**Kick-off: wall-painting robot for site work**

Painting contractors who finish new flats can't find enough sprayers. We will build them a mobile robot that sprays latex paint on indoor walls with a covered six-axis arm. Plan for 60 a year.

**Work**
- Coat walls from 100 mm above the floor to 2.7 m, at a gun speed of 0.5 m/s and at least 150 µm wet per pass.
- Carry 10 kg at the tool flange, spray head included, at any reach. The flange is ISO 9409-1-50-4-M6, so that contractors can fit their own sanding heads.
- Hold at least 45 L of paint and work three hours without a mains lead.

**Site**
- Pass a door 900 mm wide and 2,000 mm high with the arm folded. Without the arm, take no more than 900 x 1,200 mm of floor.
- Weigh no more than 600 kg with paint.
- Stand on a 5° ramp in any arm pose, and drive up it.
- Other trades share the floor. The robot must stop before a person who walks up to it can be touched, and anyone must be able to stop it from front or rear.
- Paint mist is everywhere. It must not reach joints, guides or electrics. The arm's cover must come off for washing without taking the arm apart.

**Money and means**
- Parts for one robot should cost no more than EUR 35,000.
- We build site machinery in small lots. Tooling for the whole robot may cost EUR 15,000, which rules out permanent moulds for large parts. Two fitters assemble each robot with hand tools, so a joint must be built and tested on the bench before it goes on the arm.

Please come back with a layout, the loads on each axis, and an honest list of what still needs testing.

**Design reasoning**

## What a 2.7 m wall asks of the arm

With the gun level, the wrist-pitch axis lies 58 mm above it, so at the top of the wall it stands at 2,758 mm. I keep it about 600 mm out from the shoulder, which leaves room for the gun and 300 mm of spray distance.

| Layout | Shoulder to wrist for a strip 1 m wide | Result |
|---|---|---|
| Shoulder fixed at 1.56 m | √(600² + 500² + 1,200²) = 1,432 mm | stretched level, 10 kg alone, 116 mm beyond the wrist, puts 152 N m on the shoulder |
| Shoulder on a lift, 1,020 to 1,845 mm | √(600² + 500² + 913²) = 1,202 mm | 129 N m |

The lift wins. The arm gets 650 + 575 = 1,225 mm. One lift stage of 825 mm is enough and fits a mast whose top stands 1,755 mm above the floor, so a telescopic mast would add cost for nothing. The arm makes the fast strokes; the lift runs at 250 mm/s.

## Lift and bracket

A belt is cheaper, but if it breaks the arm falls. I use a 25 x 10 ball screw, a 2:1 bevel gearbox and a braked 2.4 N m servo: 2.4 x 2 x 2π / 0.01 = 3.0 kN, about 2.5 kN after losses. Arm, bracket and payload weigh some 75 kg, or 0.75 kN.

Two size 20 rails carry four blocks, 195 mm apart in height. A moment about the screw of some 290 + 750 x 0.32 = 530 N m gives 2.7 kN per pair, against 17.8 kN for one block. The screw hangs in a fixed bearing at the top and floats 3 mm below, so warming doesn't load it.

A welded steel bracket carries the arm 240 mm out from the carriage. With the arm stretched sideways one cheek takes 290 / 0.194 = 1.5 kN, or about 1.6 kN with its share of the weight. At the top of its leg that is 1,600 x 210 / 3,481 = 97 MPa in S235, which yields at 235; the fatigue of the welds under the arm's strokes must still be worked out.

## Wheels and weight

The robot drives along the wall. Four omnidirectional wheels would need four drives, so I use two driven wheels under the mast and two swivel castors behind, whose elastic tyres keep both driven wheels down. On the ramp 520 kg needs about 600 N with rolling drag, or 30 N m per wheel; each unit is rated at 68. The 75 kg battery sits on the side away from the wall, against the arm's pull.

## One joint design in three sizes

The cost aim rules out six bought robot joints. One design in three sizes shares its drawings, assembly and tests. Each has a hollow strain wave reducer, frameless motor, ring brake, two encoders and drive board. Planetary gears cost less, but their backlash would show at the gun.

| Axis | Worst need | Motor, steady | Reducer, rated / peak |
|---|---|---|---|
| Shoulder | about 290 N m | 4.3 x 121 x 0.65 = 338 | 178 / 459 |
| Elbow | about 115 N m | 2.4 x 101 x 0.65 = 158 | 87 / 204 |
| Wrist pitch | about 18 N m | 0.72 x 101 x 0.65 = 47 | 24 / 54 |

The needs rest on estimated link masses and on a load centred at the flange; one centred further out asks more of the wrist. The base turns about a plumb axis but bears much the same tilting moment, so it shares the shoulder's unit; gravity turns it only on a slope, with 290 x sin 5° = 25 N m on the ramp. Wrist yaw and tool roll use the wrist-pitch unit: 10 kg centred at the flange put 98.1 x 0.068 = 7 N m on the yaw and none on the roll. The shoulder brake holds 5 x 121 = 605 N m.

Each output but the tool's ends in a cup that takes the neighbouring link. Radial screws hold it and a 6 mm pull dowel sets its angle, so a tested joint goes on with hand tools. The upper tube, 100 mm outside and 90 mm bored at its ends, sees 290,000 / 33,800 = 9 MPa before its holes.

## Keeping paint out

Rigid shells need moulds and leave gaps at every joint. I choose a coated cloth cover of ten panels, sewn together. Hook-and-loop tape closes it along its far side, so with its bands, conduit and cords undone it comes off and the arm stays whole. Each joint also has a lip seal and a foam gasket. Pleated bellows close the mast's open face. A plate splits the cabinet into a wet bay for pump and tank and a dry one for battery and controls.

## Paint, power and leads

A bought airless pump feeds the gun at 15 MPa. The tip gives 1.5 L/min in a 250 mm fan: 1.5 L over 7.5 m² is 200 µm wet.

Arm power and bus run through a cable chain, then through the hollow joints from board to board. The high-pressure hose needs a 75 mm bend radius and can't follow, so it runs outside, partly in a conduit, in loops of about 80 mm or more.

Two laser scanners at opposite corners, three stop buttons and a radio pendant act on one safety relay. It cuts drive power, shuts the brakes and gun, and stops the pump.

## Materials and processes at 60 a year

| Pieces | Material | Process and what it asks |
|---|---|---|
| Chassis, bracket | S235 | laser-cut or sawn, welded; critical holes drilled afterwards |
| Cabinet and mast skins | DC01 sheet | laser, bend, powder coat; in the cabinet, 6 mm holes for M4 allow 1 mm of error |
| Mast beam | 6063-T6 | extruded; rail seats and ends milled in one holding |
| Joint housings, elbow | A356 | sand-cast, seats turned; die-casting tools exceed the budget |
| Flanges, bearing plates, tubes | 6061-T6 | turned and drilled |
| Carriage, mast foot and head | 6061-T6 | milled |
| Rotor shafts | C45 | turned, slotted |
| Joint caps, conduit holders, front stop box | PA12 | nylon powder, no tool |
| Cover | coated cloth | laser-cut gores, sewn |

Reducers, motors, brakes, bearings, rails, screw, pump, gun and battery are bought.

## Assembly and service

1. Weld and coat the chassis; fit scanners, wheels and skirts.
2. Fit battery, controls, pump and tank, then the hood. All wired switches and sockets but the front stop button sit in the hood, so side panels and door come off freely.
3. Build the mast on the bench, with the front stop button's box screwed and sealed to its side, stand it on the deck, and bolt on bracket and chain.
4. Build each joint up to its board and test it on the bench, join the arm from the foot outward, connect the leads, and close the caps.
5. Wrap the cover; fit conduit, hose and spray head; test with water.

For service, the cover opens and three screws free a joint's cap.

## Check against the brief

| Target | Verdict |
|---|---|
| Wall to 2.7 m | reach met: needs 1,202 of 1,225 mm; whether the cover gives that far is to be tested |
| Wall down to 100 mm | missed with a level gun, which the hose loop stops at about 280 mm; the last strip needs it tilted, and if the coat there fails its test, the loop must be led higher |
| 0.5 m/s, 150 µm | 200 µm by calculation, before overspray: 75% of the paint must land, or the gun needs a larger tip; to be tested |
| 10 kg at any reach | missed as continuous duty: at full stretch shoulder and elbow exceed their reducers' ratings, though not their peaks |
| Tool flange | met: threads, 31.5 mm recess, pin and 63 mm outside; the flange's full 80 mm would keep off tools that centre on the outside, so its front is turned down to 63 mm over 10 mm, and all of that stands beyond the cuff ring, which would otherwise stop a wide tool |
| 45 L | met: 55 L |
| Three hours | 7.2 kWh at about 2 kW is 3.6 h; to be tested |
| Door | body met, 794 x 1,755 mm of 900 x 2,000; folded arm with its hose to be tested |
| Floor area | met: 794 x 1,088 mm of 900 x 1,200 |
| 600 kg | about 520 kg, estimated; to be weighed |
| 5° ramp | drive torque met, 30 of 68 N m per wheel; holding torque met, as each brake gives 2.4 x 60 = 144 N m against 22; the driven wheels' grip in the worst arm pose must be worked out; tipping estimated at 12°, to be tested |
| Stop before contact | where the two scanners' 5 m fields meet, they leave about 3.4 m beyond the stretched arm; ISO 13855 takes 1,200 - 0.4 x 175 = 1,130 mm of that for a person's own reach, so (3.4 - 1.13) / 1.6 = 1.4 s is left, where 3 m fields would leave 0.2 s; the measured stop sets how much of the 5 m is used; to be tested |
| Stop from front or rear | rear met with two buttons; on the hood the front one would sit about 350 mm behind the deck's edge, past the arm, so it sits on the mast's side by that edge, 700 mm up and below the turning shoulder, in a box of its own, as the beam lies right behind the skin; reaching it there past the arm is to be tested |
| Mist; washable cover | opening met, as the tape runs from foot to tool; sealing to be tested; only the fan's draught guards the dry bay's open vent slots, so they need filter mats before release |
| Parts and tooling cost | not costed; shared joint design, sand casting and sewn cloth serve it, but parts must be priced against EUR 35,000, and patterns and extrusion die against EUR 15,000, before release |

Three weak spots weigh most. I set the controller not to let the arm dwell at full stretch; larger reducers would make every shoulder heavier. The 10 kg ask for them all the same: shoulder and elbow must get reducers rated above their needs, and needs, motors, lift, tipping and the shoulder's room beside the mast have to be worked out again with the added weight and size. Even with the 2 kg spray head alone the shoulder bears 290 - 8 x 9.81 x 1.34 = 185 N m there, just over its rating. The arm's joints have no hard stops, only limits in the computer, and for the base in its own board too. An overrun could tear the hose at 15 MPa, so each joint that it crosses needs a hard stop before the hose pulls tight, even with the neighbouring joints at theirs, which may cost some turn. How far the cloth lets each joint turn before it binds must also be tried.

The model below lacks the vents' filter mats, the larger reducers and the hard stops, whose places must first be worked out from the hose's slack. All three changes must be made before its release.

design.py (build123d, millimetres) builds the pieces and their assembly, and ends with product, the parts list, where each made piece names the folder of its shop programs. Its other words: bodies: what moves as one, the first standing still; joins: how the copies of a body hold; joints: a tree, each at 0 in the pose drawn; stops: copies that meet at the end of a range; loops: pins that close a linkage; couples: gears, screws, belts and cables; rolls: how it runs on the floor; cables: drawn only; order: each copy with the way it comes from, and how far; show: about six seconds of the product at work; along: threaded on before the wire is fixed; slings: cloth or cord fast to two bodies; yearly: how many are made in a year; spec: the ratings, loads, sizes and flows of such a product; drives: what moves each axis; tools: tool points with their payload. Part 1 of 6:

FILE: design.py
"""Mobile wall-spraying robot: a six-axis arm in a cloth sleeve, on a lift mast and a wheeled cabinet."""

import math
from collections import defaultdict
from functools import cache
from types import SimpleNamespace as Sizes

from build123d import *


# ---------------------------------------------------------------- chassis
WIDTH = 750
DECK_FRONT, DECK_REAR, DECK_UNDER, DECK_T = -190, 740, 235, 12
DECK_TOP = DECK_UNDER + DECK_T
GROUND_GAP, SKIRT_T, CROSS_T = 45, 4, 8
WHEEL_D, WHEEL_W, WHEEL_X, WHEEL_Y, WHEEL_SHAFT = 200, 50, 325, -30, 25
WHEEL_PLATE_X, WHEEL_PLATE_FRONT, CROSS_Y = 273, -145, (110, 300)
WHEEL_PILOT, WHEEL_PCD, WHEEL_UNIT_L = 80, 100, 230
CASTOR_X, CASTOR_Y, CASTOR_HOLES, CASTOR_TRAIL = 205, 575, (80, 105), 55
SIDE_SKIRT_PITCH, END_SKIRT_PITCH = 250, 190
# Two scanners hang under ears at opposite corners of the deck. Each sees 270 degrees, 175 above the floor, through a slit in both skirts;
# the strip that they miss along the skirts is 60 wide at most, less than a leg.
SCANNER_INSET, SCANNER_SIZE, SCANNER_H, SCANNER_LUG, SCANNER_EAR = 20, 80, 95, 52, 42
SLIT_L, SLIT_Z = 260, (135, 190)  # from the scanner's middle
SKIRT_CORNER, SKIRT_CORNER_Z, CORNER_SCREW_Z = 20, (55, 130), ((65, 105), (80, 120))  # screws from the side, and from the end
DECK_WAYS, DECK_WAY_D, CROSS_WAYS, CROSS_WAY_D = ((104, 228), (-85, -122), (104, 702)), 36, ((-30, 190), (110, 190)), 50  # cable holes
DECK_MID = (DECK_FRONT + DECK_REAR) / 2

# ---------------------------------------------------------------- cabinet
CAB_FRONT, CAB_REAR, CAB_TOP, CAB_R, SHEET = 200, 733, 1108, 45, 2
POST, POST_WALL, POST_TOP = 30, 4, 1060  # frame
# The welded frame may be 3 out. Its holes are drilled afterwards from one template, and those of the skins leave 1 all round. Packing strips,
# picked up to 6 thick, fill the room between the rear posts and the hood; sponge fills that between hood and side panels
SKIN_HOLE, SKIN_SCREW_L, PACKING, PACKING_W, HOOD_GAP, HOOD_SEAL = 6, 12, 3, 22, 2, (8, 3)
POST_X = WIDTH / 2 - SHEET - POST / 2
POST_Y = (CAB_FRONT + SHEET + POST / 2, CAB_REAR - SHEET - PACKING - POST / 2)
PANEL_SCREW_Z, DOOR_SCREW_Z, DOOR_TOP = (285, 640, 1012), (285, 640), 660
REAR_SCREW_Z = (690, PANEL_SCREW_Z[-1])
LAMP_AT, FILLER_AT = (296, 300), (-196, 525)
PANEL_HOLE, LID_GRIP = 22.5, (84, 21)
FILLER_D, FILLER_BORE, FILLER_HOLE, FILLER_PITCH = 200, 190, 216, 4  # a pail is poured into it, and an arm with a brush goes through
LID_T, LID_THREAD, SIEVE_LEDGE, SIEVE_DEEP = 3, 12, (4, 16), 100  # the ledge's width, and its depth under the neck's top
LEVEL_AT, LEVEL_D, LEVEL_BOSS, LEVEL_L = (-20, -100), 18, 10, 50  # level sensor in the tank's roof
LEVEL_RISE = 25  # its lead stands so far over the plug, and has room to bend
HOSE_OUTLET, CABLE_OUTLETS, HOSE_GLAND, CABLE_GLAND = (40, 290), ((108, 290), (140, 290)), 25, 16  # over the wet bay and the dry one
# x and z on the hood's back
STOP_X, STOP_Z, ISOLATOR_AT, CHARGE_AT, RELEASE_AT, AERIAL_AT = 310, 930, (230, 770), (310, 765), (310, 850), (185, 1000)
CRADLE_AT, CRADLE, CRADLE_SCREWS, CRADLE_WALL, PENDANT = (-150, 790), (134, 90), (116, 60), 4, (90, 220, 45)
FAN_AT, FAN_HOLE, FAN_SCREWS, FAN_DEEP = (185, 890), 120, 125, 45
# x and z on the mast's side, under the turning shoulder, and where the lead enters the hood's front
FRONT_STOP_AT, STOP_LEAD_AT = (112, 700), (235, 870)
STOP_BOX, STOP_BOX_WALL, STOP_BOX_LUG = (64, 58), 4, (80, 3)  # its width and depth; its lugs' pitch and thickness
STAND_X, STAND_W, STAND_L, STAND_H, STAND_FOOT, INNER_T = -170, 330, 450, 270, 30, 3
STAND_WINDOW = (50, 65, 225, 385)  # up and forward: for cooling air, hoses and a hand at the filter
SUCTION_Y, SUCTION_D, SUCTION_Z, SUCTION_CLIPS, PUMP_INLET_TOP = -140, 30, (113, 188), (128, 175), 143
PIPE_THREAD, PIPE_PITCH, PIPE_GRIP, PIPE_BORE, VALVE_L = 26.44, 1.814, 12, 20, 62  # G 3/4
TANK_STUB, DRAIN_AT, DRAIN_BOSS, DRAIN_PIPE_L, DRAIN_HOLE = 22, (-50, 18), 10, 85, 31
PUMP_OUTLET, PUMP_RETURN, TANK_RETURN = (-72, -147, 40), (110, -112, 130), (185, -150, 430)  # ends of the nipples
HOSE_THREAD, HOSE_PITCH, HOSE_GRIP, HOSE_END_L = 13.7, 1.411, 10, 36  # 1/4 NPSM
CAB_MID, PANEL_BOTTOM = sum(POST_Y) / 2, DECK_TOP + 3
TANK, PUMP, BATTERY, BATTERY_X = (320, 400, 465), (240, 340, 230), (240, 410, 470), 215
DIVIDER_X, DIVIDER_T, DIVIDER_TOP, DIVIDER_WAYS, LUG = 70, 4, CAB_TOP - 6, ((262, 866), (655, 1050)), 12
# name: (y, z) on the divider, then width, height and depth
CONTROLS = {
    "Computer": (350, 945, 190, 105, 70), "Lift drive": (505, 945, 90, 105, 45), "Wheel drive": (620, 945, 110, 105, 45),
    "Radio receiver": (251, 795, 30, 60, 90), "Safety relay": (314, 795, 90, 90, 110), "Precharge relay": (374, 795, 24, 60, 65),
    "Fuse block": (590, 795, 180, 90, 50), "Converter": (385, 1054, 100, 60, 45), "Brake chopper": (530, 1054, 160, 60, 45),
}
CONTACTOR_Y, CONTACTOR_Z, CONTACTOR = (415, 470), 795, (50, 60, 65)
RESISTOR_AT, RESISTOR, RESISTOR_SCREWS, RESISTOR_PINS = (430, 860), (50, 15, 16), (40, 22), 70

# ---------------------------------------------------------------- mast and lift
MAST_FRONT, MAST_BACK, MAST_W, MAST_TOP = 13, 155, 220, 1755
CASING_SCREW_X, CASING_SCREW_Z = 136, (390, 834, 1278)
BOX_W, BOX_H, BOX_L, BOX_FLANGE, BOX_T, BOX_SCREWS = 92, 134, 190, 16, 1.5, (106, 112)
SCREW_X, SERVO_Z = 93, MAST_TOP - BOX_H / 2
CLIP_X, CLIP_Z, CLIP_REACH, MAST_CONDUIT = 62, (370, 600, 800, 1069, 1306, 1534), 15, 16
BELLOWS_STRIP, BELLOWS_FOLD = 16, 22.5
LIFT_DOWN, LIFT_UP = 375, 450  # from the drawn height
MAST_FOOT, MAST_FOOT_BOLTS, MAST_FOOT_X = (180, 300, 25), (130, 264), 100
PROFILE_FACE, PROFILE_BACK, PROFILE_W, TROUGH_W = 63, MAST_BACK - SHEET, MAST_W - 2 * SHEET, 84
PROFILE_BOTTOM, PROFILE_TOP = DECK_TOP + MAST_FOOT[2], 1587
PROFILE_PORTS = [(x, side * y) for x in (75, 141) for y in (54, 96) for side in (-1, 1)]
HEAD_T, ADAPTER_H, GEARBOX, GEARBOX_PCD = 36, 25, 80, 90
RAIL_Y, RAIL_L, RAIL_Z, RAIL_PITCH, RAIL_H = 82, 1270, 945, 60, 30
RAIL_W, SEAT_DEPTH, SEAT_PLAY = 20, 2, 0.5  # the near rail lies against its shoulder, the far one is set from it
MAST_DOWELS = [(75, -75), (75, 75)]
BLOCK_Z, BLOCK_HOLES = (880, 1075), (32, 36)  # the blocks stay on their rails while a buffer gives
CARRIAGE_BOTTOM, CARRIAGE_TOP, CARRIAGE_W = 835, 1130, 212
CARRIAGE_BACK = PROFILE_FACE - RAIL_H
HOLDER_W, HOLDER_H, HOLDER_BOLTS, NUT_D, NUT_PCD = 76, 60, (50, 32), 40, 51
NUT_ANGLES = (90, 135, 225, 270, 315, 45)
STOP_BAR, STOP_BAR_PITCH, BUFFER_H, SENSOR_Y = (23, 116, 22), 100, 20, 28
SENSOR_FACE, SENSOR_TAIL = 6, 40  # from the bar's inner face: the buffer gives 14 before the sensor is touched
STOP_BAR_Z = (CARRIAGE_BOTTOM - LIFT_DOWN - BUFFER_H - STOP_BAR[2] / 2, CARRIAGE_BOTTOM + HOLDER_H + LIFT_UP + BUFFER_H + STOP_BAR[2] / 2)
BALL_SCREW_D, BALL_SCREW_LEAD, JOURNAL, DRIVE_END, BEVEL_RATIO = 25, 10, 20, 17, 2
SUPPORT_OD, SUPPORT_W = 47, 14  # bearings 6204 and 7204
SUPPORT_FLOAT = 3  # under the lower bearing, for the lengths of mast and screw and for their warming
THRUST_Z = PROFILE_TOP + 6
SENSOR_WAY, SENSOR_WAY_D, SENSOR_RUN = (135, -24), 16, (137, -36)  # their leads run down the trough and through foot and deck

# ---------------------------------------------------------------- bracket and cable chain
NOSE_X, SHELF_TOP, SHELF_UNDER, LEG_X, LEG_BOTTOM = -355, 1220, 1159, -46, 831
BRACKET_W, BRACKET_T, CORNER, NOSE_CORNER, BRACKET_BEND, RIB_Y = 200, 6, 27, 36, 8, 32
BRACKET_BOLTS = [(y, z) for y in (-64, 0, 64) for z in (935, 1035)] + [(0, 1110)]
SPARE_HOLES = ((-158, 1197), (-158, 1172))
PLATE_X, PLATE_T = (-341, -86), 12
PLATE_TOP = SHELF_TOP + PLATE_T
BULKHEAD_AT, GLAND_AT = (-112, -76), (-102, -47)
BULKHEAD_TAIL, BULKHEAD_OUTLET, GLAND_WAY_D = 30, (34, 0, 17), 14
CHAIN_Y, CHAIN_X, CHAIN_R, CHAIN_LOOP_Z, CHAIN_H, CHAIN_W = 150, -200, 150, 950, 44, 60
CHAIN_LINKS = (4, 10, 5)  # in the moving leg, the loop and the fixed leg
CHAIN_PIN, CHAIN_END_L, CHAIN_BOLTS, CHAIN_BOLT_RISE = 12, 34, 56, 42
CHAIN_PITCH = 2 * CHAIN_R * math.sin(math.pi / 2 / CHAIN_LINKS[1])
CHAIN_END_Z = [CHAIN_LOOP_Z + count * CHAIN_PITCH for count in CHAIN_LINKS[::2]]
CHAIN_REACH = (CHAIN_Y - BRACKET_W / 2, CHAIN_Y - MAST_W / 2)
WAY_AT, WAY_D = (-252, 1189), 34  # cable way through far cheek and ribs
UNION_AT, UNION_HEX, UNION_TAIL = (CHAIN_X + 6, 1187), 7, 18  # the paint passes the far cheek by a union
HOSE_SLOT, HOSE_TURN = (-178, UNION_AT[1], 62, 30), 60  # in the ribs; the hose turns so far between union and bulkhead

# ---------------------------------------------------------------- arm
BASE_X, SHOULDER_Z, UPPER_ARM, FOREARM = -227, 1395, 650, 575
BASE_TURN, UPPER_RISE, FORE_DROP, WRIST_TILT = 20, 49, 65, 6
BASE_TO_MAST = 40  # from straight; at 45 the shoulder's sleeve meets the mast
FOOT_D, FOOT_PCD, FOOT_T, FOOT_DOWEL = 190, 170, 12, 8
DOWEL_SLOT_L, MAST_SLOT_DEPTH = 10, 11  # in arm foot, mast foot and mast head one dowel locates, and the other clocks in a slot
TUBE_WALL = 6
ARM_PLUG_L, ARM_PLUG_NECK, PLUG_WAY_D = 60, 12, 22  # its neck sticks in a grommet in the arm plate
SLIP, BOND = 0.04, 0.04  # play on diameter: a pilot, a bonded seat

# A port is a spigot that plugs into a cup or a tube and is held by radial screws
WIDE = Sizes(spigot=90, length=20, od=100, bore=74, screw=5, screw_l=12, count=8)
NARROW = Sizes(spigot=70, length=16, od=76, bore=56, screw=4, screw_l=10, count=6)
CUP_WALL, SEAM_PIN, SEAM_PIN_L, PULL_THREAD = 5, 6, 16, (4, 6)  # one radial pull dowel clocks each seam

# The three joint sizes. z runs toward the output from the gear's seat; the port points along x.
# lengths: of the screws at the gear's flange, output and input; cables: that by the port, and that through the tube
LARGE = Sizes(
    name="Large", ratio=121, rated=178, peak=459, speed=120,
    gear=Sizes(od=147, flange=11, pcd=132, screw=5, body=115, depth=32.5, face=25, length=65.5, bore=36, shaft=44, out_d=97, out_pcd=72, in_d=54,
               in_pcd=45, in_screw=4, lengths=(20, 12, 10)),
    motor=Sizes(od=115, stack=25, length=38, gap_d=87, bore=72, rim=2.8, slots=24, poles=28, amps=25, lead=5.6),
    bearing=Sizes(bore=60, od=78, width=10), brake=Sizes(od=88, t=17),
    head=156, waist=130, neck=-16, rear=-84, port=WIDE, port_z=-32, port_x=101, cup=WIDE, head_room=6, floor=7,
    rotor_z=-42, shaft_bore=53, shaft_floor=6, plate_t=7, rear_pcd=140, rear_screw=(4, 16), way_r=70, way_d=10, lead_r=47.5, lead_d=8,
    post_r=48, post=25, board=103, board_hole=24, cables=(7, 7), reader_at=-68, cap_z=-138, cap_wall=3, cap_r=20)
MEDIUM = Sizes(
    name="Medium", ratio=101, rated=87, peak=204, speed=150,
    gear=Sizes(od=115, flange=9, pcd=102, screw=4, body=90, depth=27.5, face=21, length=55.5, bore=29, shaft=35, out_d=76, out_pcd=57, in_d=42,
               in_pcd=35.5, in_screw=3, lengths=(16, 10, 8)),
    motor=Sizes(od=85, stack=23, length=34, gap_d=63, bore=51, rim=2.2, slots=18, poles=20, amps=14, lead=4.8),
    bearing=Sizes(bore=45, od=58, width=7), brake=Sizes(od=72, t=17),
    head=124, waist=103, neck=-14, rear=-82, port=WIDE, port_z=-30, port_x=85, cup=NARROW, head_room=5, floor=6,
    rotor_z=-39, shaft_bore=42, shaft_floor=4, plate_t=6, rear_pcd=108, rear_screw=(4, 12), way_r=55.5, way_d=10, lead_r=38.5, lead_d=7,
    post_r=48, post=25, board=103, board_hole=24, cables=(7, 5.5), reader_at=60, cap_z=-132, cap_wall=2.5, cap_r=14)
SMALL = Sizes(
    name="Small", ratio=101, rated=24, peak=54, speed=180,
    gear=Sizes(od=84, flange=7, pcd=74, screw=3, body=64, depth=28.5, face=20, length=56.5, bore=19, shaft=24, out_d=54, out_pcd=40, in_d=32,
               in_pcd=25.5, in_screw=3, lengths=(12, 10, 8)),
    motor=Sizes(od=70, stack=10, length=20, gap_d=51, bore=40, rim=2, slots=18, poles=20, amps=7.2, lead=3.9),
    bearing=Sizes(bore=35, od=47, width=7), brake=Sizes(od=56, t=10),
    head=96, waist=80, neck=-11, rear=-62, port=NARROW, port_z=-22, port_x=67, cup=NARROW, head_room=1, floor=6,
    rotor_z=-37, shaft_bore=31.5, shaft_floor=4, plate_t=5, rear_pcd=83, rear_screw=(3, 10), way_r=42.5, way_d=8, lead_r=31.5, lead_d=6,
    post_r=33, post=18, board=74, board_hole=12, cables=(5.5, 5.5), reader_at=60, cap_z=-99, cap_wall=2, cap_r=10)
SEAL_W, BOARD_T, READER_T, RING_T, EAR_T, REAR_FLANGE = 5, 1.6, 2, 5, 4, 12
GASKET_T, GASKET_GAP, CAP_STOP = 2, 1.4, 5.7  # stops round the screws leave the foam squeezed by 30%
FLOAT = 0.5  # the reducer locates the rotor, so the rear bearing may slide so far each way
LUG_SLOT, DISC_AT, DISC_T, DISC_FLOAT, SET_SCREW_L = 6, 3, 2, 1, 5  # the brake disc slides by two lugs in slots of the rotor shaft
GEAR_SCREWS, REAR_ANGLES, POST_ANGLES, EAR_ANGLES = 12, range(30, 360, 60), (60, 180, 300), (0, 120, 240)
ELBOW_X, LEAD_ANGLE, CAP_FLOOR = 60, -135, 2.5
# On the small board, as seen from the cap with y down; on the others they lie further out in proportion
BOARD_TURN, BRAKE_ANGLE, PHASE_AT, BUS_AT, BRAKE_AT = -30, 90, (0, -28.5), ((28.6, 7), (23, 17.6)), (-11.5, 29)
PHASE_PITCH, SOCKET_AT = 10.3, {"in": (10.5, 29.2), "out": (-2, 22.5)}
WRIST_AT = (29.8, -3.5)  # the terminal behind the wrist's fuse, on the medium board itself
GRIP_LIP, GRIP_UNDER, GRIP_OVER = 1.5, 1.2, 2  # the grommet in a board's middle
CORE_D, SIGNAL_D, PHASE_SHARE, TERMINAL_H, EDGE_ROOM = {7: 2.8, 5.5: 2}, 2, 0.46, 3.6, 4  # single cores, and their room from the board

for size in (LARGE, MEDIUM, SMALL):
    size.front = size.gear.face + SEAL_W
    size.seal_od, size.seal_id = size.gear.od + 3, max(size.gear.od - 7, size.cup.spigot + 2 * CUP_WALL)
    size.input_z = size.gear.face + 1 - size.gear.length
    size.stack_z = size.rotor_z - 2
    size.plate_z = size.rear - size.plate_t
    size.board_z = size.plate_z - size.post
    size.ring_z = size.board_z + READER_T + 0.5
    size.tube_od = size.gear.bore - 2
    size.socket_z = size.gear.face + size.floor + size.head_room  # where the next spigot ends
    size.reach = size.socket_z - size.port_z
    size.column_r, size.taper = size.head / 2 - 5, round((size.head - size.waist) * 0.3)
    size.hub_d = size.bearing.bore - 0.5

# Tool flange to ISO 9409-1-50-4-M6
TOOL_PCD, TOOL_OD, TOOL_RECESS, TOOL_PIN, TOOL_T, TOOL_FRONT = 50, 63, 31.5, 6, 26, 10  # the front stands beyond the cuff ring
TOOL_ANGLES, TOOL_GEAR_ANGLES = (45, 135, 225, 315), (30, 60, 120, 150, 210, 240, 300, 330)
ADAPTER_D, ADAPTER_L, ADAPTER_NECK, NECK_L, ADAPTER_TIES = 78, 63, 66, 21, (10, 27)
SHROUD_W, SHROUD_T, SHROUD_CORNER = 84, 3, 4
SHROUD_CHEEK = ((0, -90), (104, -92), (111, 0), (104, 64), (73, 100), (38, 103), (0, 32))  # (forward, up)
GUN_UP, GUN_D, GUN_BACK, GUN_NOSE, GUARD_L = 58, 36, 32, 112, 38
GUN_HOLDER, GUN_CAP_L, GUN_CAP_PITCH = (62, 66), 26, 50
INLET_AT, INLET_L, INLET_LEAN, GUARD_STEP = 93, 48, 20, (18, 42)  # the inlet leans back, through a step in the holder's front

# ---------------------------------------------------------------- sleeve and conduit
CLOTH, BAND_W, BAND_T, PAD = 1, 22, 0.6, (30, 8)
BAND_EYE, BAND_EYE_AT, SADDLE, LATCH = 7, 33, (52, 30, 15), (8, 20, 22)
HOSE_D, HOSE_BEND, GUN_LEAD_D = 13, 80, 6  # the hose's bore is 6.35; it may bend on 75, and is laid on about 80 or more
HOSE_GUARD_L, HOSE_GUARD_SEAT, HOSE_GUARD_FERRULE = 72, 20, 44  # from its mouth to its end, to the nipple's end and to the hose's
CONDUIT_D, HOLDER_OD, HOLDER_L, HOLDER_REACH = 44, 68, 26, 42
UPPER_BANDS, FORE_BANDS = (195, 468), (162, 446)  # from the shoulder and from the elbow
UPPER_CLOCK, FORE_CLOCK = (77, 68), (-10, -10)  # holders, turned round the tube toward the near side
# The loops, as (ahead, out, up) from base and elbow, and as (up, away, forward) from the spray head.
# At the base there are 730 of hose and 860 of lead. Drawn round the turret, with the base at its far limit and the arm upright, they need 685 and 800.
BASE_LOOP = ((41, 162, -144), (69, 212, -143), (89, 268, -152), (117, 323, -160), (125, 383, -157), (110, 433, -131), (89, 456, -84),
             (71, 445, -32), (55, 398, 13), (39, 345, 41), (41, 306, 74))
BASE_LEAD_LOOP = ((-54, 102, -101), (-5, 145, -122), (22, 211, -120), (55, 275, -130), (89, 340, -141), (117, 409, -145), (108, 466, -98),
                  (99, 445, -27), (80, 388, 16), (56, 325, 44))
TIE_AT, TIE_AIM = (59, 279, 106), (5.2, -4.3, 7.4)
ELBOW_LOOP = ((-104, 96, -37), (-87, 94, 38), (-64, 71, 109), (-57, 23, 170), (-34, -45, 197), (0, -108, 173), (37, -138, 114), (74, -140, 46),
              (110, -138, -25))
HEAD_LOOP = ((199, 94, -40), (157, 59, -31), (119, 19, -28), (81, -22, -27), (45, -65, -28), (7, -107, -33), (-35, -145, -37), (-85, -174, -42),
             (-143, -180, -47), (-192, -155, -52), (-219, -106, -53), (-216, -52, -43), (-187, -11, -20), (-138, 7, 5), (-87, 4, 30))
SKIRT_TOP, SEAM_OUT, WRIST_SEAM, CUFF_AT, CUFF_D = 1285, 105, 60, 53, 99


def heading(a, b, degrees):
    """The direction a, turned toward b."""
    return a * math.cos(math.radians(degrees)) + b * math.sin(math.radians(degrees))


X, Y, Z = Vector(1, 0, 0), Vector(0, 1, 0), Vector(0, 0, 1)
AHEAD, OUT = heading(-X, -Y, BASE_TURN), heading(-Y, X, BASE_TURN)
UPPER, FORE, DOWN = heading(AHEAD, Z, UPPER_RISE), heading(AHEAD, -Z, FORE_DROP), heading(-Z, -AHEAD, WRIST_TILT)
AIM = heading(heading(AHEAD, -Z, WRIST_TILT), -OUT, BASE_TURN)
BASE = Vector(BASE_X, 0, SHOULDER_Z)
SHOULDER = BASE + OUT * (LARGE.reach + LARGE.port_x)
ELBOW = SHOULDER + UPPER * UPPER_ARM
ELBOW_BEND = ELBOW - OUT * (MEDIUM.reach + ELBOW_X)
WRIST_1 = ELBOW_BEND + FORE * FOREARM
WRIST_2 = WRIST_1 + OUT * (SMALL.reach + SMALL.port_x)
WRIST_3 = WRIST_2 + DOWN * (SMALL.reach + SMALL.port_x)
TOOL_FACE = WRIST_3 + AIM * (SMALL.gear.face + TOOL_T - SMALL.port_z)
HEAD = Plane(TOOL_FACE + AIM * ADAPTER_L, x_dir=-DOWN, z_dir=AIM)  # x up, z along the spray
FOOT_H = SHOULDER_Z - LARGE.reach - PLATE_TOP
UPPER_TUBE = UPPER_ARM - LARGE.port_x - MEDIUM.port_x + 2 * WIDE.length
FORE_TUBE = FOREARM - ELBOW_X - SMALL.port_x + 2 * NARROW.length


# The sleeve's inside. A seam is 16 radii round a joint's axis. A row is a section between two ends of a panel:
# its tilt, its centre (out from the line where the ends' planes meet, and along that line), and 16 radii.
SKIRT_SEAM = (112, 120, 103, 96, 93, 96, 103, 116, 119, 110, 103, 100, 99, 100, 100, 103)
SHOULDER_SEAM = (136, 130, 142, 150, 156, 125, 108, 100, 98, 100, 108, 125, 160, 172, 149, 147)
ELBOW_SEAM = (108, 100, 82, 72, 71, 71, 79, 106, 126, 124, 107, 95, 100, 92, 94, 102)
PITCH_SEAM = (84, 88, 79, 64, 56, 59, 59, 56, 54, 55, 57, 63, 76, 98, 99, 90)
YAW_SEAM = (56, 52, 57, 52, 49, 48, 50, 53, 54, 54, 57, 64, 81, 76, 78, 69)
TURRET_ROWS = (
    (14, 97, -4, 110, 111, 109, 117, 132, 115, 98, 90, 88, 90, 98, 115, 144, 130, 116, 108),
    (30, 105, -7, 122, 122, 116, 124, 144, 122, 105, 97, 96, 97, 105, 122, 152, 152, 124, 116),
    (45, 123, -11, 156, 149, 130, 134, 155, 137, 121, 114, 113, 114, 121, 137, 161, 170, 138, 142),
    (60, 126, -4, 141, 148, 144, 149, 160, 139, 123, 118, 116, 118, 123, 139, 172, 159, 142, 146),
    (76, 118, -2, 129, 131, 136, 150, 165, 133, 116, 110, 108, 110, 116, 133, 167, 160, 140, 137),
)
SHOULDER_ROWS = (
    (13, 173, -1, 139, 150, 157, 162, 143, 144, 130, 125, 154, 132, 151, 161, 155, 137, 126, 125),
    (26, 169, -8, 144, 146, 145, 141, 128, 132, 126, 139, 151, 126, 137, 141, 141, 133, 132, 129),
    (39, 161, -10, 136, 139, 135, 116, 108, 104, 113, 139, 143, 121, 117, 117, 119, 116, 119, 135),
    (51, 130, -9, 109, 127, 107, 75, 76, 86, 101, 114, 112, 104, 82, 84, 90, 97, 100, 110),
    (62, 99, -8, 91, 62, 65, 68, 72, 79, 86, 83, 82, 82, 72, 62, 57, 72, 92, 98),
    (72, 76, 0, 64, 64, 63, 63, 63, 64, 66, 61, 60, 61, 66, 64, 63, 63, 63, 64),
    (82, 70, 0, 60, 60, 60, 60, 60, 61, 62, 56, 54, 55, 61, 61, 60, 60, 60, 60),
)
ELBOW_NEAR_ROWS = (
    (12, 150, -7, 112, 99, 93, 88, 95, 120, 124, 117, 122, 91, 85, 92, 95, 116, 127, 117),
    (24, 149, -6, 123, 113, 100, 92, 100, 118, 120, 122, 131, 105, 88, 102, 103, 119, 123, 122),
    (36, 138, 2, 151, 139, 107, 98, 100, 100, 101, 113, 124, 111, 90, 86, 92, 104, 125, 143),
    (48, 110, 3, 147, 151, 101, 79, 69, 72, 80, 90, 99, 93, 83, 74, 70, 71, 98, 156),
    (60, 83, 0, 97, 71, 67, 64, 63, 64, 68, 72, 73, 71, 68, 64, 63, 64, 67, 74),
    (71, 73, 0, 64, 64, 62, 61, 60, 61, 62, 63, 63, 63, 62, 61, 60, 61, 62, 64),
    (81, 68, 0, 60, 59, 59, 59, 58, 58, 58, 59, 58, 59, 58, 58, 58, 59, 59, 59),
)
ELBOW_FAR_ROWS = (
    (12, 135, 8, 94, 85, 83, 75, 75, 88, 99, 108, 103, 90, 67, 66, 75, 90, 117, 100),
    (25, 122, 2, 95, 89, 78, 68, 67, 70, 75, 89, 103, 89, 75, 71, 61, 67, 84, 95),
    (38, 94, -3, 75, 80, 69, 60, 56, 59, 66, 76, 80, 71, 64, 66, 60, 57, 62, 74),
    (51, 76, -2, 66, 64, 59, 56, 54, 55, 59, 63, 64, 61, 57, 61, 58, 53, 56, 62),
    (64, 65, -2, 56, 56, 55, 53, 52, 52, 53, 55, 55, 53, 51, 55, 54, 50, 52, 54),
    (77, 58, -2, 50, 50, 50, 50, 50, 50, 49, 49, 48, 47, 47, 51, 52, 47, 48, 49),
)
WRIST_FAR_ROWS = (
    (13, 105, -8, 88, 92, 77, 75, 79, 85, 79, 79, 86, 80, 88, 83, 76, 82, 80, 77),
    (26, 109, -4, 93, 94, 82, 74, 74, 78, 74, 89, 98, 81, 82, 81, 72, 75, 82, 84),
    (39, 101, -1, 112, 108, 86, 71, 65, 64, 69, 84, 93, 83, 67, 68, 70, 70, 84, 106),
    (52, 81, 0, 126, 120, 66, 50, 52, 56, 63, 70, 73, 69, 62, 56, 52, 51, 67, 107),
    (65, 64, 0, 71, 54, 53, 52, 51, 51, 53, 55, 56, 55, 53, 51, 51, 52, 53, 62),
    (78, 59, 0, 50, 50, 49, 49, 48, 49, 49, 50, 50, 50, 49, 49, 48, 49, 49, 50),
)
WRIST_NEAR_ROWS = (
    (13, 74, -20, 72, 79, 92, 81, 75, 76, 70, 69, 68, 69, 70, 76, 81, 86, 87, 75),
    (26, 78, -19, 82, 93, 103, 78, 73, 78, 73, 72, 73, 72, 73, 79, 82, 85, 84, 86),
    (39, 77, -15, 96, 102, 87, 74, 70, 75, 72, 72, 72, 72, 72, 79, 83, 69, 66, 77),
    (52, 64, -13, 77, 80, 79, 76, 71, 69, 62, 60, 60, 60, 62, 69, 82, 66, 61, 68),
    (65, 59, -12, 70, 69, 73, 78, 73, 66, 58, 55, 54, 55, 58, 66, 79, 62, 62, 68),
    (78, 57, -12, 65, 62, 68, 80, 75, 64, 56, 53, 52, 53, 56, 64, 77, 62, 65, 69),
)
TOOL_ROWS = (
    (13, 63, -10, 75, 82, 85, 67, 62, 67, 62, 60, 59, 60, 62, 67, 42, 46, 61, 78),
    (26, 72, -3, 77, 88, 80, 59, 55, 60, 70, 68, 68, 68, 68, 53, 49, 52, 74, 88),
    (39, 76, -2, 89, 87, 68, 57, 54, 58, 72, 72, 72, 72, 70, 54, 50, 53, 64, 84),
    (52, 62, -1, 74, 70, 62, 56, 52, 57, 61, 59, 58, 59, 61, 55, 50, 54, 60, 69),
    (65, 54, -1, 64, 63, 59, 55, 52, 57, 54, 51, 50, 51, 54, 55, 50, 53, 57, 62),
    (78, 50, -1, 60, 59, 57, 54, 52, 56, 51, 47, 46, 47, 51, 55, 50, 52, 56, 58),
)
# A pleat runs between two points (ahead, out, up from its joint) and stands so high.
SHOULDER_PLEATS = (
    (110, 220, -69, 65, 277, -43, 9), (65, 277, -43, -3, 285, -14, 8), (-3, 285, -14, -73, 277, 27, 7),
    (113, 226, -56, 138, 189, 54, 7), (148, 158, -59, 165, 107, 9, 7), (126, 217, -50, 149, 150, 37, 6),
    (146, 174, 67, 111, 232, 84, 5), (111, 232, 84, 53, 237, 106, 5), (161, 86, -64, 116, 178, -86, 7),
    (117, 182, -84, 23, 197, -107, 8), (-39, 222, -89, -81, 262, -34, 6), (-12, 182, -104, -80, 189, -86, 5),
    (-11, 237, 98, -17, 286, 28, 5), (98, 219, -82, 76, 248, -69, 5), (166, 132, -23, 146, 182, -29, 5),
    (-30, -88, -22, -97, -57, 13, 9), (-97, -57, 13, -157, -13, 40, 8), (-30, -87, -7, 23, -73, 106, 7),
    (46, -81, -23, 115, -14, 31, 7), (50, -47, 112, 22, 36, 126, 5), (22, 36, 126, -14, 98, 137, 5),
    (-6, -94, -44, -102, -60, -72, 8), (-158, -9, -55, -176, 86, -5, 6), (-74, 114, 125, -136, 57, 73, 5),
    (-41, -85, -38, -75, -69, -20, 5),
)
ELBOW_PLEATS = (
    (58, 105, -21, 41, -17, -105, 8), (37, 108, -43, 28, 43, -105, 8), (29, 111, 30, 61, 96, -30, 6),
    (-5, 111, 40, 35, 110, -37, 7), (-36, 111, 18, 17, 108, -55, 6), (-67, 96, -19, -11, 91, -71, 6),
    (18, 102, -61, -21, 17, -121, 7), (-23, 80, -78, -45, 40, -126, 6), (63, 10, 37, 61, -37, -43, 6),
    (-94, 58, -58, -49, 53, -112, 5), (64, -88, -33, 44, -73, -112, 6), (27, -14, -125, -45, 13, -144, 6),
    (87, -99, -55, 77, -80, -119, 4), (-13, -125, 66, -5, -169, -56, 8), (-40, -132, 46, -33, -150, -40, 8),
    (-55, -39, 100, -41, -126, 51, 7), (-84, -25, 72, -58, -122, 29, 6), (-58, -130, 23, -56, -89, -87, 7),
    (-81, -90, -18, -80, -63, -92, 6), (-118, -7, -35, -89, -62, -74, 5), (43, -160, -8, 16, -171, -81, 6),
    (75, -143, -41, 51, -173, -90, 4),
)
WRIST_PLEATS = (
    (22, 163, 41, 49, 150, -67, 5), (-40, 147, 47, -51, 168, -32, 7), (4, 166, 33, -23, 175, -24, 6),
    (-77, 119, 40, -67, 159, -48, 4), (26, 162, -1, 6, 166, -67, 5), (-4, 170, -39, -17, 171, -111, 5),
    (21, 158, -113, 5, 144, -154, 4), (-33, 179, -91, -58, 176, -138, 4), (57, 55, 9, 60, 140, -66, 4),
    (39, 154, 47, 57, 79, 22, 4), (-25, -50, 80, 1, -82, -35, 5), (-82, -27, 79, -86, 28, -10, 7),
    (-92, 59, 51, -90, 68, -35, 4), (-26, -78, 39, -44, -55, -36, 5), (0, 59, -101, -11, 73, -147, 4),
    (-57, 80, -78, -80, 91, -129, 4), (-3, -40, 83, 28, -67, 46, 4),
)


# Straight pieces of the sleeve: height, and 16 radii or one
SKIRT_ROWS = (
    (0, FOOT_D / 2 - 0.2), (FOOT_T, FOOT_D / 2 - 0.2), (FOOT_T + 4, FOOT_D / 2 + 1),
    (26, (124, 126, 118, 104, 98, 99, 104, 108, 114, 112, 108, 106, 106, 108, 112, 118)),
    (40, (121, 130, 128, 106, 97, 101, 116, 116, 122, 116, 109, 105, 104, 105, 108, 113)),
)
SKIRT_PLEATS = ((115, 45, -128, 60, 95, -116, 5), (90, 80, -140, 0, 98, -128, 5), (0, 98, -120, -85, 75, -135, 5), (-115, 0, -135, -70, -90, -122, 5),
                (-40, -100, -135, 60, -90, -120, 5), (80, -80, -135, 122, 0, -122, 5))
UPPER_SLACK, FORE_SLACK = (0, 0, 1, 3, 4, 4, 3, 4, 3, 1, 0, 0), (0, 0, 1, 5, 6, 4, 3, 3, 4, 2, 0, 0)
# wrinkles: (along the sleeve, angle) at each end, and height
UPPER_WRINKLES = ((60, 20, 85, 110, 3), (150, 60, 170, 150, 2), (195, 40, 215, 130, 3), (235, 70, 245, 160, 2), (90, 200, 130, 290, 3),
                  (190, 240, 220, 330, 3))
FORE_WRINKLES = ((45, 60, 120, 100, 3), (170, 130, 245, 95, 2), (60, 230, 140, 280, 3), (180, 300, 240, 250, 2),
                 (25, 103, 280, 103, 2))  # the last is a seam
CREASE = 50  # degrees from one facet to the next, at most
FINE, COARSE = (104, 36), (72, 25)  # points round a panel and along it
# Each panel is sewn from flat gores. The cover opens from the foot to the tool along its far side, where hook-and-loop tape closes it.
# name: the opening's angle round the panel, its gores, and the rows that the tape leaves free at each end
COVER = {"Skirt": (-90, 8, 3, 1), "Turret panel": (0, 8, 1, 1), "Shoulder panel": (139, 8, 1, 2), "Upper sleeve": (229, 3, 2, 2),
         "Near elbow panel": (-139, 8, 1, 2), "Far elbow panel": (73, 8, 1, 1), "Forearm sleeve": (-17, 3, 2, 2),
         "Far wrist panel": (-73, 8, 1, 1), "Near wrist panel": (222, 8, 1, 1), "Tool panel": (292, 8, 1, 3)}
OPENING, TAPE_W, TAPE_T, CORD_D, CORD_IN, SEAM_ALLOWANCE, HEM_ALLOWANCE = 0.2, 16, 0.8, 3, 4, 10, 25


# ================================================================ features that many pieces share
UP = (Align.CENTER, Align.CENTER, Align.MIN)
LOW = (Align.MIN, Align.MIN, Align.MIN)
PITCH = {3: 0.5, 4: 0.7, 5: 0.8, 6: 1, 8: 1.25, 10: 1.5, 12: 1.75}
CLEARANCE = {3: 3.4, 4: 4.5, 5: 5.5, 6: 6.6, 8: 9, 10: 11, 12: 13.5}
HEAD_D = {3: 5.5, 4: 7, 5: 8.5, 6: 10, 8: 13, 10: 16, 12: 18}  # ISO 4762
KEY = {3: 2.5, 4: 3, 5: 4, 6: 5, 8: 6, 10: 8, 12: 10}
COUNTERBORE = {3: 6, 4: 8, 5: 10, 6: 11, 8: 15, 10: 18}
CLINCH = {4: (5.4, 7.9, 2), 6: (8.7, 11, 4)}  # self-clinching nuts: shank, body and its height
SUNK_BELOW = 0.4  # a sunk head lies so far under the crown of its tube


def hole(at, way, d, depth, **more):
    """A hole from the point at, along way.

    thread, pitch, tap: its thread and how deep; counter: (diameter, depth); sink: a countersink's diameter; tip: the depth of the drill's point.
    """
    return Sizes(**{**dict(at=Vector(at), way=Vector(way), d=d, depth=depth, blind=False, screw=None, thread=None, counter=None, sink=None,
                           ream=False, tip=0), **more})


def clear(spots, way, screw, depth, counter=0):
    return [hole(at, way, CLEARANCE[screw], depth, screw=screw, counter=(COUNTERBORE[screw], counter) if counter else None) for at in spots]


def tapped(spots, way, screw, through=0, engaged=0, pitch=None):
    """Tapped holes: through a wall, or blind for a screw that goes in so far."""
    pitch = pitch or PITCH[screw]
    tap = through or math.ceil(2 * (engaged + 1.5 * pitch)) / 2
    return [hole(at, way, round(screw - pitch, 1), through or tap + math.ceil(4 * pitch) / 2, blind=not through, thread=screw, pitch=pitch, tap=tap)
            for at in spots]


def round_of(d, angles, z=0):
    """Points on a bolt circle; angles: a list, or a count."""
    angles = [360 * k / angles for k in range(angles)] if isinstance(angles, int) else angles
    return [heading(X, Y, a) * (d / 2) + Z * z for a in angles]


def grid_of(centre, dx, dy, a=X, b=Y):
    return [Vector(centre) + a * (i * dx / 2) + b * (k * dy / 2) for i in (-1, 1) for k in ((-1, 1) if dy else (0,))]


def drill(holes):
    """Cuts the holes into the piece that is being built."""
    tools = []
    for h in holes:
        end = h.depth + (0 if h.blind else 0.01)
        steps = [h.counter] if h.counter else [(h.thread, h.tap if h.blind else end)] if h.thread else []
        wall = [(h.sink / 2 + 0.5, -0.5), (h.d / 2, (h.sink - h.d) / 2)] if h.sink else [p for d, deep in steps
            for p in ((d / 2, -0.5), (d / 2, deep), (h.d / 2, deep))] or [(h.d / 2, -0.5)]
        wall = wall[:-1] if wall[-1][1] == end else [*wall, (h.d / 2, end)]
        section = Face(Wire.make_polygon([(0, 0, -0.5), *((r, 0, z) for r, z in wall), (0, 0, end + h.tip)]))
        tools.append(Plane(h.at, z_dir=h.way).location * Rot(0, 0, 37) * Solid.revolve(section, 360, Axis.Z))
    add(tools, mode=Mode.SUBTRACT)


def broken(points):
    """A closed outline whose corners with a third number are chamfered by that much."""
    points = [p for p, q in zip(points, [*points[1:], points[0]]) if p[:2] != q[:2]]
    out = []
    for before, p, after in zip([points[-1], *points], points, [*points[1:], points[0]]):
        for q in (before, after) if len(p) > 2 else ():
            share = p[2] / math.dist(p[:2], q[:2])
            out.append((p[0] + (q[0] - p[0]) * share, p[1] + (q[1] - p[1]) * share))
        out += [p] if len(p) == 2 else []
    return out


def outline(points, plane=Plane.XY):
    """A sketch of straight sides; corners with a third number are rounded to that radius."""
    with BuildSketch() as sketch:
        with BuildLine():
            Polyline(*[p[:2] for p in points], close=True)
        make_face()
        for p in (p for p in points if len(p) > 2):
            fillet(sketch.vertices().sort_by_distance((*p[:2], 0))[0], p[2])
    return plane * sketch.sketch


def lathe(points, mode=Mode.ADD):
    """Revolves a profile of (radius, z) about z into the piece that is being built."""
    revolve(outline(broken(points), Plane.XZ), Axis.Z, mode=mode)


def turned(points, holes=()):
    with BuildPart() as piece:
        lathe(points)
        if holes:
            drill(holes)
    return piece.part


def ring(bore, od, z0, z1):
    return [(bore / 2, z0), (od / 2, z0), (od / 2, z1), (bore / 2, z1)]


def block(box, mode=Mode.ADD):
    """A block between two corners."""
    with Locations(box[0]):
        Box(*(b - a for a, b in zip(*box)), align=LOW, mode=mode)


def rod(at, way, d, length, mode=Mode.ADD):
    with Locations(Plane(at, z_dir=way)):
        Cylinder(d / 2, length, align=UP, mode=mode)


def dowel_slot(first, second):
    """The sketch of a level slot for the second of two dowels. It points at the first."""
    with BuildSketch(Plane(second, x_dir=Vector(first) - Vector(second), z_dir=Z)) as slot:
        SlotOverall(DOWEL_SLOT_L, FOOT_DOWEL + 0.02)
    return slot.sketch


def flat(plate):
    """A laser-cut plate on z = 0: its outline, slots (x, y, length, width) and holes."""
    with BuildPart() as piece:
        extrude(outline(plate.outline), plate.t, dir=Z)
        if getattr(plate, "slots", None):
            with BuildSketch():
                for x, y, length, width in plate.slots:
                    with Locations((x, y)):
                        SlotOverall(length, width)
            extrude(amount=plate.t, mode=Mode.SUBTRACT)
        if plate.holes:
            drill(plate.holes)
    return piece.part


def strip(line, t, r):
    """The section of a bent sheet, from its middle line."""
    with BuildSketch() as section:
        with BuildLine():
            FilletPolyline(*line, radius=r + t / 2)
        trace(line_width=t)
    return section.sketch


def folded(sheet):
    """A sheet that is bent about z, from z = 0 to its width."""
    with BuildPart() as piece:
        extrude(strip(sheet.line, sheet.t, sheet.r), sheet.width, dir=Z)
        drill(sheet.holes)
    return piece.part


def corners(x0, y0, x1, y1, *r):
    return [(x0, y0, *r), (x1, y0, *r), (x1, y1, *r), (x0, y1, *r)]


# ================================================================ standard parts
@cache
def make_screw(kind, d, length):
    """ISO 4762 cap, ISO 7380 button or flanged, ISO 10642 sunk or ISO 4026 set screw, or ISO 4017 bolt."""
    shank = [(0, -length), (d / 2, -length, min(0.12 * d, 0.6))]
    with BuildPart() as screw:
        if kind == "Cap screw":
            top, key = d, KEY[d]
            lathe([*shank, (d / 2, 0), (HEAD_D[d] / 2, 0), (HEAD_D[d] / 2, top, 0.1 * d), (0, top)])
        elif kind == "Button screw":
            top, key = 0.55 * d, KEY[d - 1]
            lathe([*shank, (d / 2, 0), (0.95 * d, 0), (0.95 * d, 0.08 * d), (0.86 * d, 0.22 * d), (0.66 * d, 0.42 * d), (0.4 * d, top), (0, top)])
        elif kind == "Flanged screw":
            top, key = 0.55 * d, KEY[d - 1]
            lathe([*shank, (d / 2, 0), (1.175 * d, 0), (1.175 * d, 0.2 * d), (0.9 * d, 0.2 * d), (0.66 * d, 0.42 * d), (0.4 * d, top), (0, top)])
        elif kind == "Sunk screw":
            top, key = 0, KEY[d - 1]
            lathe([*shank, (d / 2, -0.62 * d), (1.12 * d, 0), (0, 0)])
        elif kind == "Set screw":
            top, key = 0, d / 2
            lathe([*shank, (d / 2, 0), (0, 0)])
        else:
            lathe([*shank, (d / 2, 0), (0, 0)])
            with BuildSketch():
                RegularPolygon(0.8 * d, 6, major_radius=False)
            extrude(amount=0.64 * d)
            return screw.part
        with BuildSketch(Plane.XY.offset(top)):
            RegularPolygon(key / 2, 6, major_radius=False)
        extrude(amount=-0.45 * d, mode=Mode.SUBTRACT)
    return screw.part


def bearing_ring(bore, od, width, outer):
    """The row of balls is drawn as a ridge in the outer ring"""
    r, balls = bore / 2 + (od - bore) * 0.18 + (0.15 if outer else 0), (od - bore) * 0.1
    race = [(r, 0), (r, width / 2 - balls), (r - balls, width / 2), (r, width / 2 + balls), (r, width)]
    seat = od / 2 if outer else bore / 2
    return turned([*race, (seat, width, 0.3), (seat, 0, 0.3)])


def make_standoff(length):
    with BuildPart() as post:
        with BuildSketch():
            RegularPolygon(2.75, 6, major_radius=False, rotation=30)
        extrude(amount=length)
        rod((0, 0, 0), -Z, 3, 6)
        rod((0, 0, length), -Z, 3, 7, Mode.SUBTRACT)
    return post.part


def make_clinch_nut(d):
    shank, body, height = CLINCH[d]
    return turned([(d / 2, -0.9), (shank / 2, -0.9), (shank / 2, 0), (body / 2, 0), (body / 2, height), (d / 2, height)])


def hexagon(flats, height):
    """A hexagon on z = 0, added to the piece that is being built."""
    with BuildSketch() as section:
        RegularPolygon(flats / 2, 6, major_radius=False)
    extrude(section.sketch, height)


def make_nut(d, flats, height):
    with BuildPart() as nut:
        hexagon(flats, height)
        rod((0, 0, 0), Z, d, height, Mode.SUBTRACT)
    return nut.part


def make_dowel(d, length):
    return turned([(0, 0), (d / 2, 0, d / 10), (d / 2, length, d / 10), (0, length)])


def make_pull_dowel():
    """ISO 8735. A puller is screwed into its end on z = 0."""
    d, length = SEAM_PIN, SEAM_PIN_L
    return turned([(0, 0), (d / 2, 0, 0.3), (d / 2, length, d / 10), (0, length)], [hole((0, 0, 0), Z, *PULL_THREAD, blind=True)])


def make_cable_tie(length, width):
    """Drawn tight round an oval bundle, with its head toward -x and its tail cut off."""
    with BuildPart() as tie:
        with BuildSketch() as strap:
            RectangleRounded(length + 2.4, width + 2.4, width / 2 + 1.19)
            RectangleRounded(length, width, width / 2 - 0.01, mode=Mode.SUBTRACT)
        extrude(strap.sketch, 2.4, both=True)
        block(((-length / 2 - 7, -4, -3.8), (-length / 2 - 0.3, 4, 3.8)))
    return tie.part


# ================================================================ arm joint
def radial_ways(port, a, b):
    return [heading(a, b, (k + 0.5) * 360 / port.count) for k in range(port.count)]


def spigot_holes(port, end, axis, a):
    """Tapped holes round a spigot that ends at end and points along axis, and toward a the hole that the seam's pin is pressed into."""
    middle, wall = end - axis * (port.length / 2), (port.spigot - port.bore) / 2 + 0.5
    return [*(h for way in radial_ways(port, a, axis.cross(a)) for h in tapped([middle + way * (port.spigot / 2)], -way, port.screw, through=wall)),
            hole(middle + a * (port.spigot / 2), -a, SEAM_PIN - 0.01, wall, ream=True)]


def socket_holes(port, z, side=X):
    """Countersunk holes round a cup or tube, and toward side the hole for the seam's pin."""
    r = port.spigot / 2 + CUP_WALL
    return [*(hole(Z * z + way * r, -way, CLEARANCE[port.screw], CUP_WALL + 0.5, screw=port.screw, sink=round(2.24 * port.screw + 2 * SUNK_BELOW, 2))
              for way in radial_ways(port, X, Y)), hole(side * r + Z * z, -side, SEAM_PIN + 0.02, CUP_WALL + 0.5, ream=True)]


def spigot(port, end):
    """The outside of a spigot that ends at z = end, from its shoulder on."""
    r = (port.spigot - SLIP) / 2
    return [(port.od / 2, end - port.length), (r, end - port.length), (r, end, 1)]


def barrel(j):
    """The housing's outside as cast, from rear to front."""
    r, w = j.head / 2, j.waist / 2
    return [(r, j.rear), (r, j.rear + REAR_FLANGE, 3), (w, j.rear + REAR_FLANGE + j.taper, 5), (w, j.neck - j.taper, 5), (r, j.neck, 3), (r, j.front)]


def housing_bore(j):
    """From front to rear: seats of the seal and the gear, the stator's shoulder and seat, the bearing plate's pilot."""
    g, m = j.gear, j.motor
    ledge, seat, end = m.od / 2 - m.rim + 1, (m.od + BOND) / 2, j.stack_z - m.stack
    return [(j.seal_od / 2, j.front, 0.8), (j.seal_od / 2, g.face), (g.od / 2 + 0.5, g.face), (g.od / 2 + 0.5, 0), ((g.body + SLIP) / 2, 0, 0.8),
            ((g.body + SLIP) / 2, -g.depth - 0.5),
            (ledge, -g.depth - 0.5), (ledge, j.stack_z), (seat, j.stack_z), (seat, end), (m.od / 2 + 0.5, end - 1), (m.od / 2 + 0.5, j.rear, 0.5)]


def housing_holes(j):
    g = j.gear
    return [*tapped(round_of(g.pcd, GEAR_SCREWS), -Z, g.screw, engaged=g.lengths[0] - g.flange),
            *tapped(round_of(j.rear_pcd, REAR_ANGLES, j.rear), Z, j.rear_screw[0], engaged=j.rear_screw[1] - j.plate_t),
            hole((j.way_r, 0, j.rear), Z, j.way_d, REAR_FLANGE + j.taper + 2, blind=True, tip=0.3 * j.way_d)]


def port_holes(j):
    return spigot_holes(j.port, Vector(j.port_x, 0, j.port_z), X, Z)


def port_plane(j):
    return Plane((0, 0, j.port_z), x_dir=-Z, z_dir=X)


def housing(j):
    with BuildPart() as piece:
        add(port_plane(j) * turned([(j.port.bore / 2, 0), (j.port.od / 2, 0), *spigot(j.port, j.port_x), (j.port.bore / 2, j.port_x)]))
        revolve(outline([(0, j.rear), *barrel(j), (0, j.front)], Plane.XZ), Axis.Z)
        lathe([(0, j.front), *broken([(j.head / 2, j.front), *housing_bore(j), (j.head / 2, j.rear)])[1:-1], (0, j.rear)], Mode.SUBTRACT)
        drill(housing_holes(j) + port_holes(j))
    return piece.part


def flange_seat(j):
    """The back of an output flange, from the cable tube's seat out to the pilot on the gear's output."""
    g = j.gear
    return [((j.tube_od + BOND) / 2, g.face + 2), (g.shaft / 2 + 1.5, g.face + 2), (g.shaft / 2 + 1.5, g.face), ((g.out_d + SLIP) / 2, g.face),
            ((g.out_d + SLIP) / 2, g.face - 2.5, 0.5), (j.seal_id / 2, g.face - 2.5, 1)]


def flange_profile(j):
    floor, top, r = j.gear.face + j.floor, j.socket_z + j.cup.length, j.cup.spigot / 2
    return [*flange_seat(j), (j.seal_id / 2, floor), (r + CUP_WALL, floor), (r + CUP_WALL, top, 0.4), (r, top, 0.8), (r, floor),
            ((j.tube_od + BOND) / 2, floor, 0.4)]

def flange_holes(j):
    return clear(round_of(j.gear.out_pcd, GEAR_SCREWS, j.gear.face + j.floor), -Z, j.gear.screw, j.floor)


def cup_holes(j):
    return socket_holes(j.cup, j.socket_z + j.cup.length / 2)


def output_flange(j):
    return turned(flange_profile(j), flange_holes(j) + cup_holes(j))


TOOL_Z = SMALL.gear.face + TOOL_T
TOOL_PROFILE = [*flange_seat(SMALL), (SMALL.seal_id / 2, TOOL_Z - TOOL_FRONT, 1), (TOOL_OD / 2, TOOL_Z - TOOL_FRONT), (TOOL_OD / 2, TOOL_Z, 1),
                (TOOL_RECESS / 2, TOOL_Z, 0.5), (TOOL_RECESS / 2, SMALL.gear.face + SMALL.floor),
                ((SMALL.tube_od + BOND) / 2, SMALL.gear.face + SMALL.floor, 0.4)]
TOOL_GEAR_HOLES = clear(round_of(SMALL.gear.out_pcd, TOOL_GEAR_ANGLES, TOOL_Z), -Z, SMALL.gear.screw, TOOL_T, counter=TOOL_T - SMALL.floor)
TOOL_HOLES = [*TOOL_GEAR_HOLES, *tapped(round_of(TOOL_PCD, TOOL_ANGLES, TOOL_Z), -Z, 6, engaged=9),
              hole((TOOL_PCD / 2, 0, TOOL_Z), -Z, TOOL_PIN, 8, blind=True, ream=True)]


def make_tool_flange():
    return turned(TOOL_PROFILE, TOOL_HOLES)


def shaft_profile(j):
    g, m, b = j.gear, j.motor, j.bearing
    lip, floor, rotor, shoulder = j.input_z + 3, j.input_z - j.shaft_floor, (m.bore - BOND) / 2, j.plate_z + b.width
    return [(g.bore / 2, j.input_z), ((g.in_d + SLIP) / 2, j.input_z), ((g.in_d + SLIP) / 2, lip, 0.5), (m.bore / 2 + 2, lip, 0.4),
            (m.bore / 2 + 2, j.rotor_z), (rotor, j.rotor_z), (rotor, j.rotor_z - m.stack - 5, 0.5),
            (b.bore / 2 + 1.5, j.rotor_z - m.stack - 5), (b.bore / 2 + 1.5, shoulder), (b.bore / 2 + 0.005, shoulder),
            (b.bore / 2 + 0.005, j.plate_z + 0.5), (j.hub_d / 2, j.plate_z), (j.hub_d / 2, j.ring_z, 0.4),
            (j.shaft_bore / 2, j.ring_z), (j.shaft_bore / 2, floor), (g.bore / 2, floor)]


def shaft_holes(j):
    return clear(round_of(j.gear.in_pcd, 6, j.input_z - j.shaft_floor), Z, j.gear.in_screw, j.shaft_floor)


def lug_slots(j):
    """One cut across the shaft's rear end."""
    return (-j.hub_d / 2 - 1, -LUG_SLOT / 2, j.ring_z), (j.hub_d / 2 + 1, LUG_SLOT / 2, j.plate_z - DISC_AT + DISC_FLOAT)


def rotor_shaft(j):
    with BuildPart() as piece:
        lathe(shaft_profile(j))
        block(lug_slots(j), Mode.SUBTRACT)
        drill(shaft_holes(j))
    return piece.part


def plate_profile(j):
    b, pilot = j.bearing, (j.motor.od + 1 - SLIP) / 2
    seat = j.plate_z + b.width
    return [(b.od / 2 + 0.01, j.plate_z, 0.5), (j.head / 2, j.plate_z, 0.3), (j.head / 2, j.rear, 0.3), (pilot, j.rear), (pilot, seat + 1.5, 0.5),
            (b.od / 2 - 2, seat + 1.5), (b.od / 2 - 2, seat + FLOAT), (b.od / 2 + 0.01, seat + FLOAT)]


def plate_screw_holes(j):
    return clear(round_of(j.rear_pcd, REAR_ANGLES, j.plate_z), Z, j.rear_screw[0], j.plate_t)


def plate_holes(j):
    deep = j.bearing.width + 1.5
    return [*plate_screw_holes(j), *tapped(round_of(2 * j.post_r, POST_ANGLES + EAR_ANGLES, j.plate_z), Z, 3, through=deep),
            *tapped(round_of(2 * j.column_r, POST_ANGLES, j.plate_z), Z, 3, through=j.plate_t),
            hole((j.way_r, 0, j.plate_z), Z, j.way_d, j.plate_t), hole(round_of(2 * j.lead_r, [LEAD_ANGLE], j.plate_z)[0], Z, j.lead_d, deep)]


def bearing_plate(j):
    return turned(plate_profile(j), plate_holes(j))


def cable_tube_profile(j):
    r, floor = j.tube_od / 2, j.gear.face + j.floor
    return [(r - 1.5, j.ring_z, 0.4), (r, j.ring_z, 0.4), (r, floor), (r + 3, floor), (r + 3, floor + 2, 0.4), (r - 1.5, floor + 2, 0.8)]


def cable_tube(j):
    return turned(cable_tube_profile(j))


def cap_holes(j):
    depth = j.plate_z - GASKET_GAP - j.cap_z
    return [hole(at, Z, CLEARANCE[3], depth + GASKET_GAP, screw=3, counter=(6.4, depth - CAP_FLOOR))
            for at in round_of(2 * j.column_r, POST_ANGLES, j.cap_z)]


def cap(j):
    r, mouth = j.head / 2, j.plate_z - GASKET_GAP
    with BuildPart() as room:
        revolve(outline([(0, j.cap_z + j.cap_wall), (r - j.cap_wall, j.cap_z + j.cap_wall, j.cap_r - j.cap_wall), (r - j.cap_wall, mouth + 1),
                         (0, mouth + 1)], Plane.XZ), Axis.Z)
        with Locations(*round_of(2 * j.column_r, POST_ANGLES, j.cap_z)):  # columns for the screws
            Cylinder(4.5, mouth + 1 - j.cap_z, align=UP, mode=Mode.SUBTRACT)
    with BuildPart() as piece:
        revolve(outline([(0, j.cap_z), (r, j.cap_z, j.cap_r), (r, mouth), (0, mouth)], Plane.XZ), Axis.Z)
        add(room.part, mode=Mode.SUBTRACT)
        with Locations(*round_of(2 * j.column_r, POST_ANGLES, mouth)):
            Cylinder(CAP_STOP / 2, GASKET_GAP, align=UP)
        drill(cap_holes(j))
    return piece.part


def gasket(j):
    """Closed-cell EPDM, as cut."""
    with BuildPart() as piece:
        with BuildSketch():
            Circle(j.head / 2)
            Circle(j.head / 2 - j.cap_wall, mode=Mode.SUBTRACT)
            with Locations(*round_of(2 * j.column_r, POST_ANGLES)):
                Circle(4.9)
                Circle(CAP_STOP / 2 + 0.05, mode=Mode.SUBTRACT)
        extrude(amount=GASKET_T)
    return piece.part


def board_holes(j):
    """The board lies with its parts toward the cap, so its y runs against the joint's."""
    return [hole(at, -Z, 3.2, BOARD_T, screw=3) for at in round_of(2 * j.post_r, [BOARD_TURN - a for a in POST_ANGLES], BOARD_T)]


def reader_spots(j):
    """Radius and angle of the readers over the motor's ring and the output's."""
    return ((j.hub_d + 6) / 2, BOARD_TURN + 180), ((j.tube_od + j.shaft_bore) / 4, j.reader_at)


def board_spot(j, at):
    """A place on the board's side toward the cap, in the joint's frame."""
    return (heading(X, Y, BOARD_TURN) * at[0] + heading(Y, -X, BOARD_TURN) * at[1]) * (j.board / SMALL.board) + Z * (j.board_z - BOARD_T)


def board(j):
    return turned(ring(j.board_hole, j.board, 0, BOARD_T), board_holes(j))


# Strain wave reducer with a hollow input shaft and its own crossed roller bearing
def gear_holes(j):
    return clear(round_of(j.gear.pcd, GEAR_SCREWS, j.gear.flange), -Z, j.gear.screw, j.gear.flange)


def gear_out_threads(j):
    return [hole(at, -Z, j.gear.screw, 1.5 * j.gear.screw) for at in round_of(j.gear.out_pcd, GEAR_SCREWS, j.gear.face)]


def gear_in_threads(j):
    return [hole(at, Z, j.gear.in_screw, 4.5) for at in round_of(j.gear.in_pcd, 6, j.input_z)]


def gear_case(j):
    g = j.gear
    return turned([(g.shaft / 2 + 0.45, -g.depth), (g.body / 2, -g.depth, 0.8), (g.body / 2, 0), (g.od / 2, 0), (g.od / 2, g.flange),
                   (g.body / 2, g.flange), (g.body / 2, g.face - 3, 0.8),
                   (g.out_d / 2 + 0.45, g.face - 3), (g.out_d / 2 + 0.45, 2), (g.shaft / 2 + 0.45, 2)], gear_holes(j))


def gear_output(j):
    g = j.gear
    return turned([(g.shaft / 2 + 0.45, 2.3), (g.out_d / 2, 2.3, 0.5), (g.out_d / 2, g.face, 0.5), (g.shaft / 2 + 2.5, g.face),
                   (g.shaft / 2 + 2.5, g.face - 1), (g.shaft / 2 + 0.45, g.face - 1)], gear_out_threads(j))


def gear_input(j):
    g = j.gear
    return turned([(g.bore / 2, j.input_z), (g.in_d / 2, j.input_z), (g.in_d / 2, -g.depth - 0.4), (g.shaft / 2, -g.depth - 0.4),
                   (g.shaft / 2, g.face + 1, 0.5), (g.bore / 2, g.face + 1, 0.5)], gear_in_threads(j))
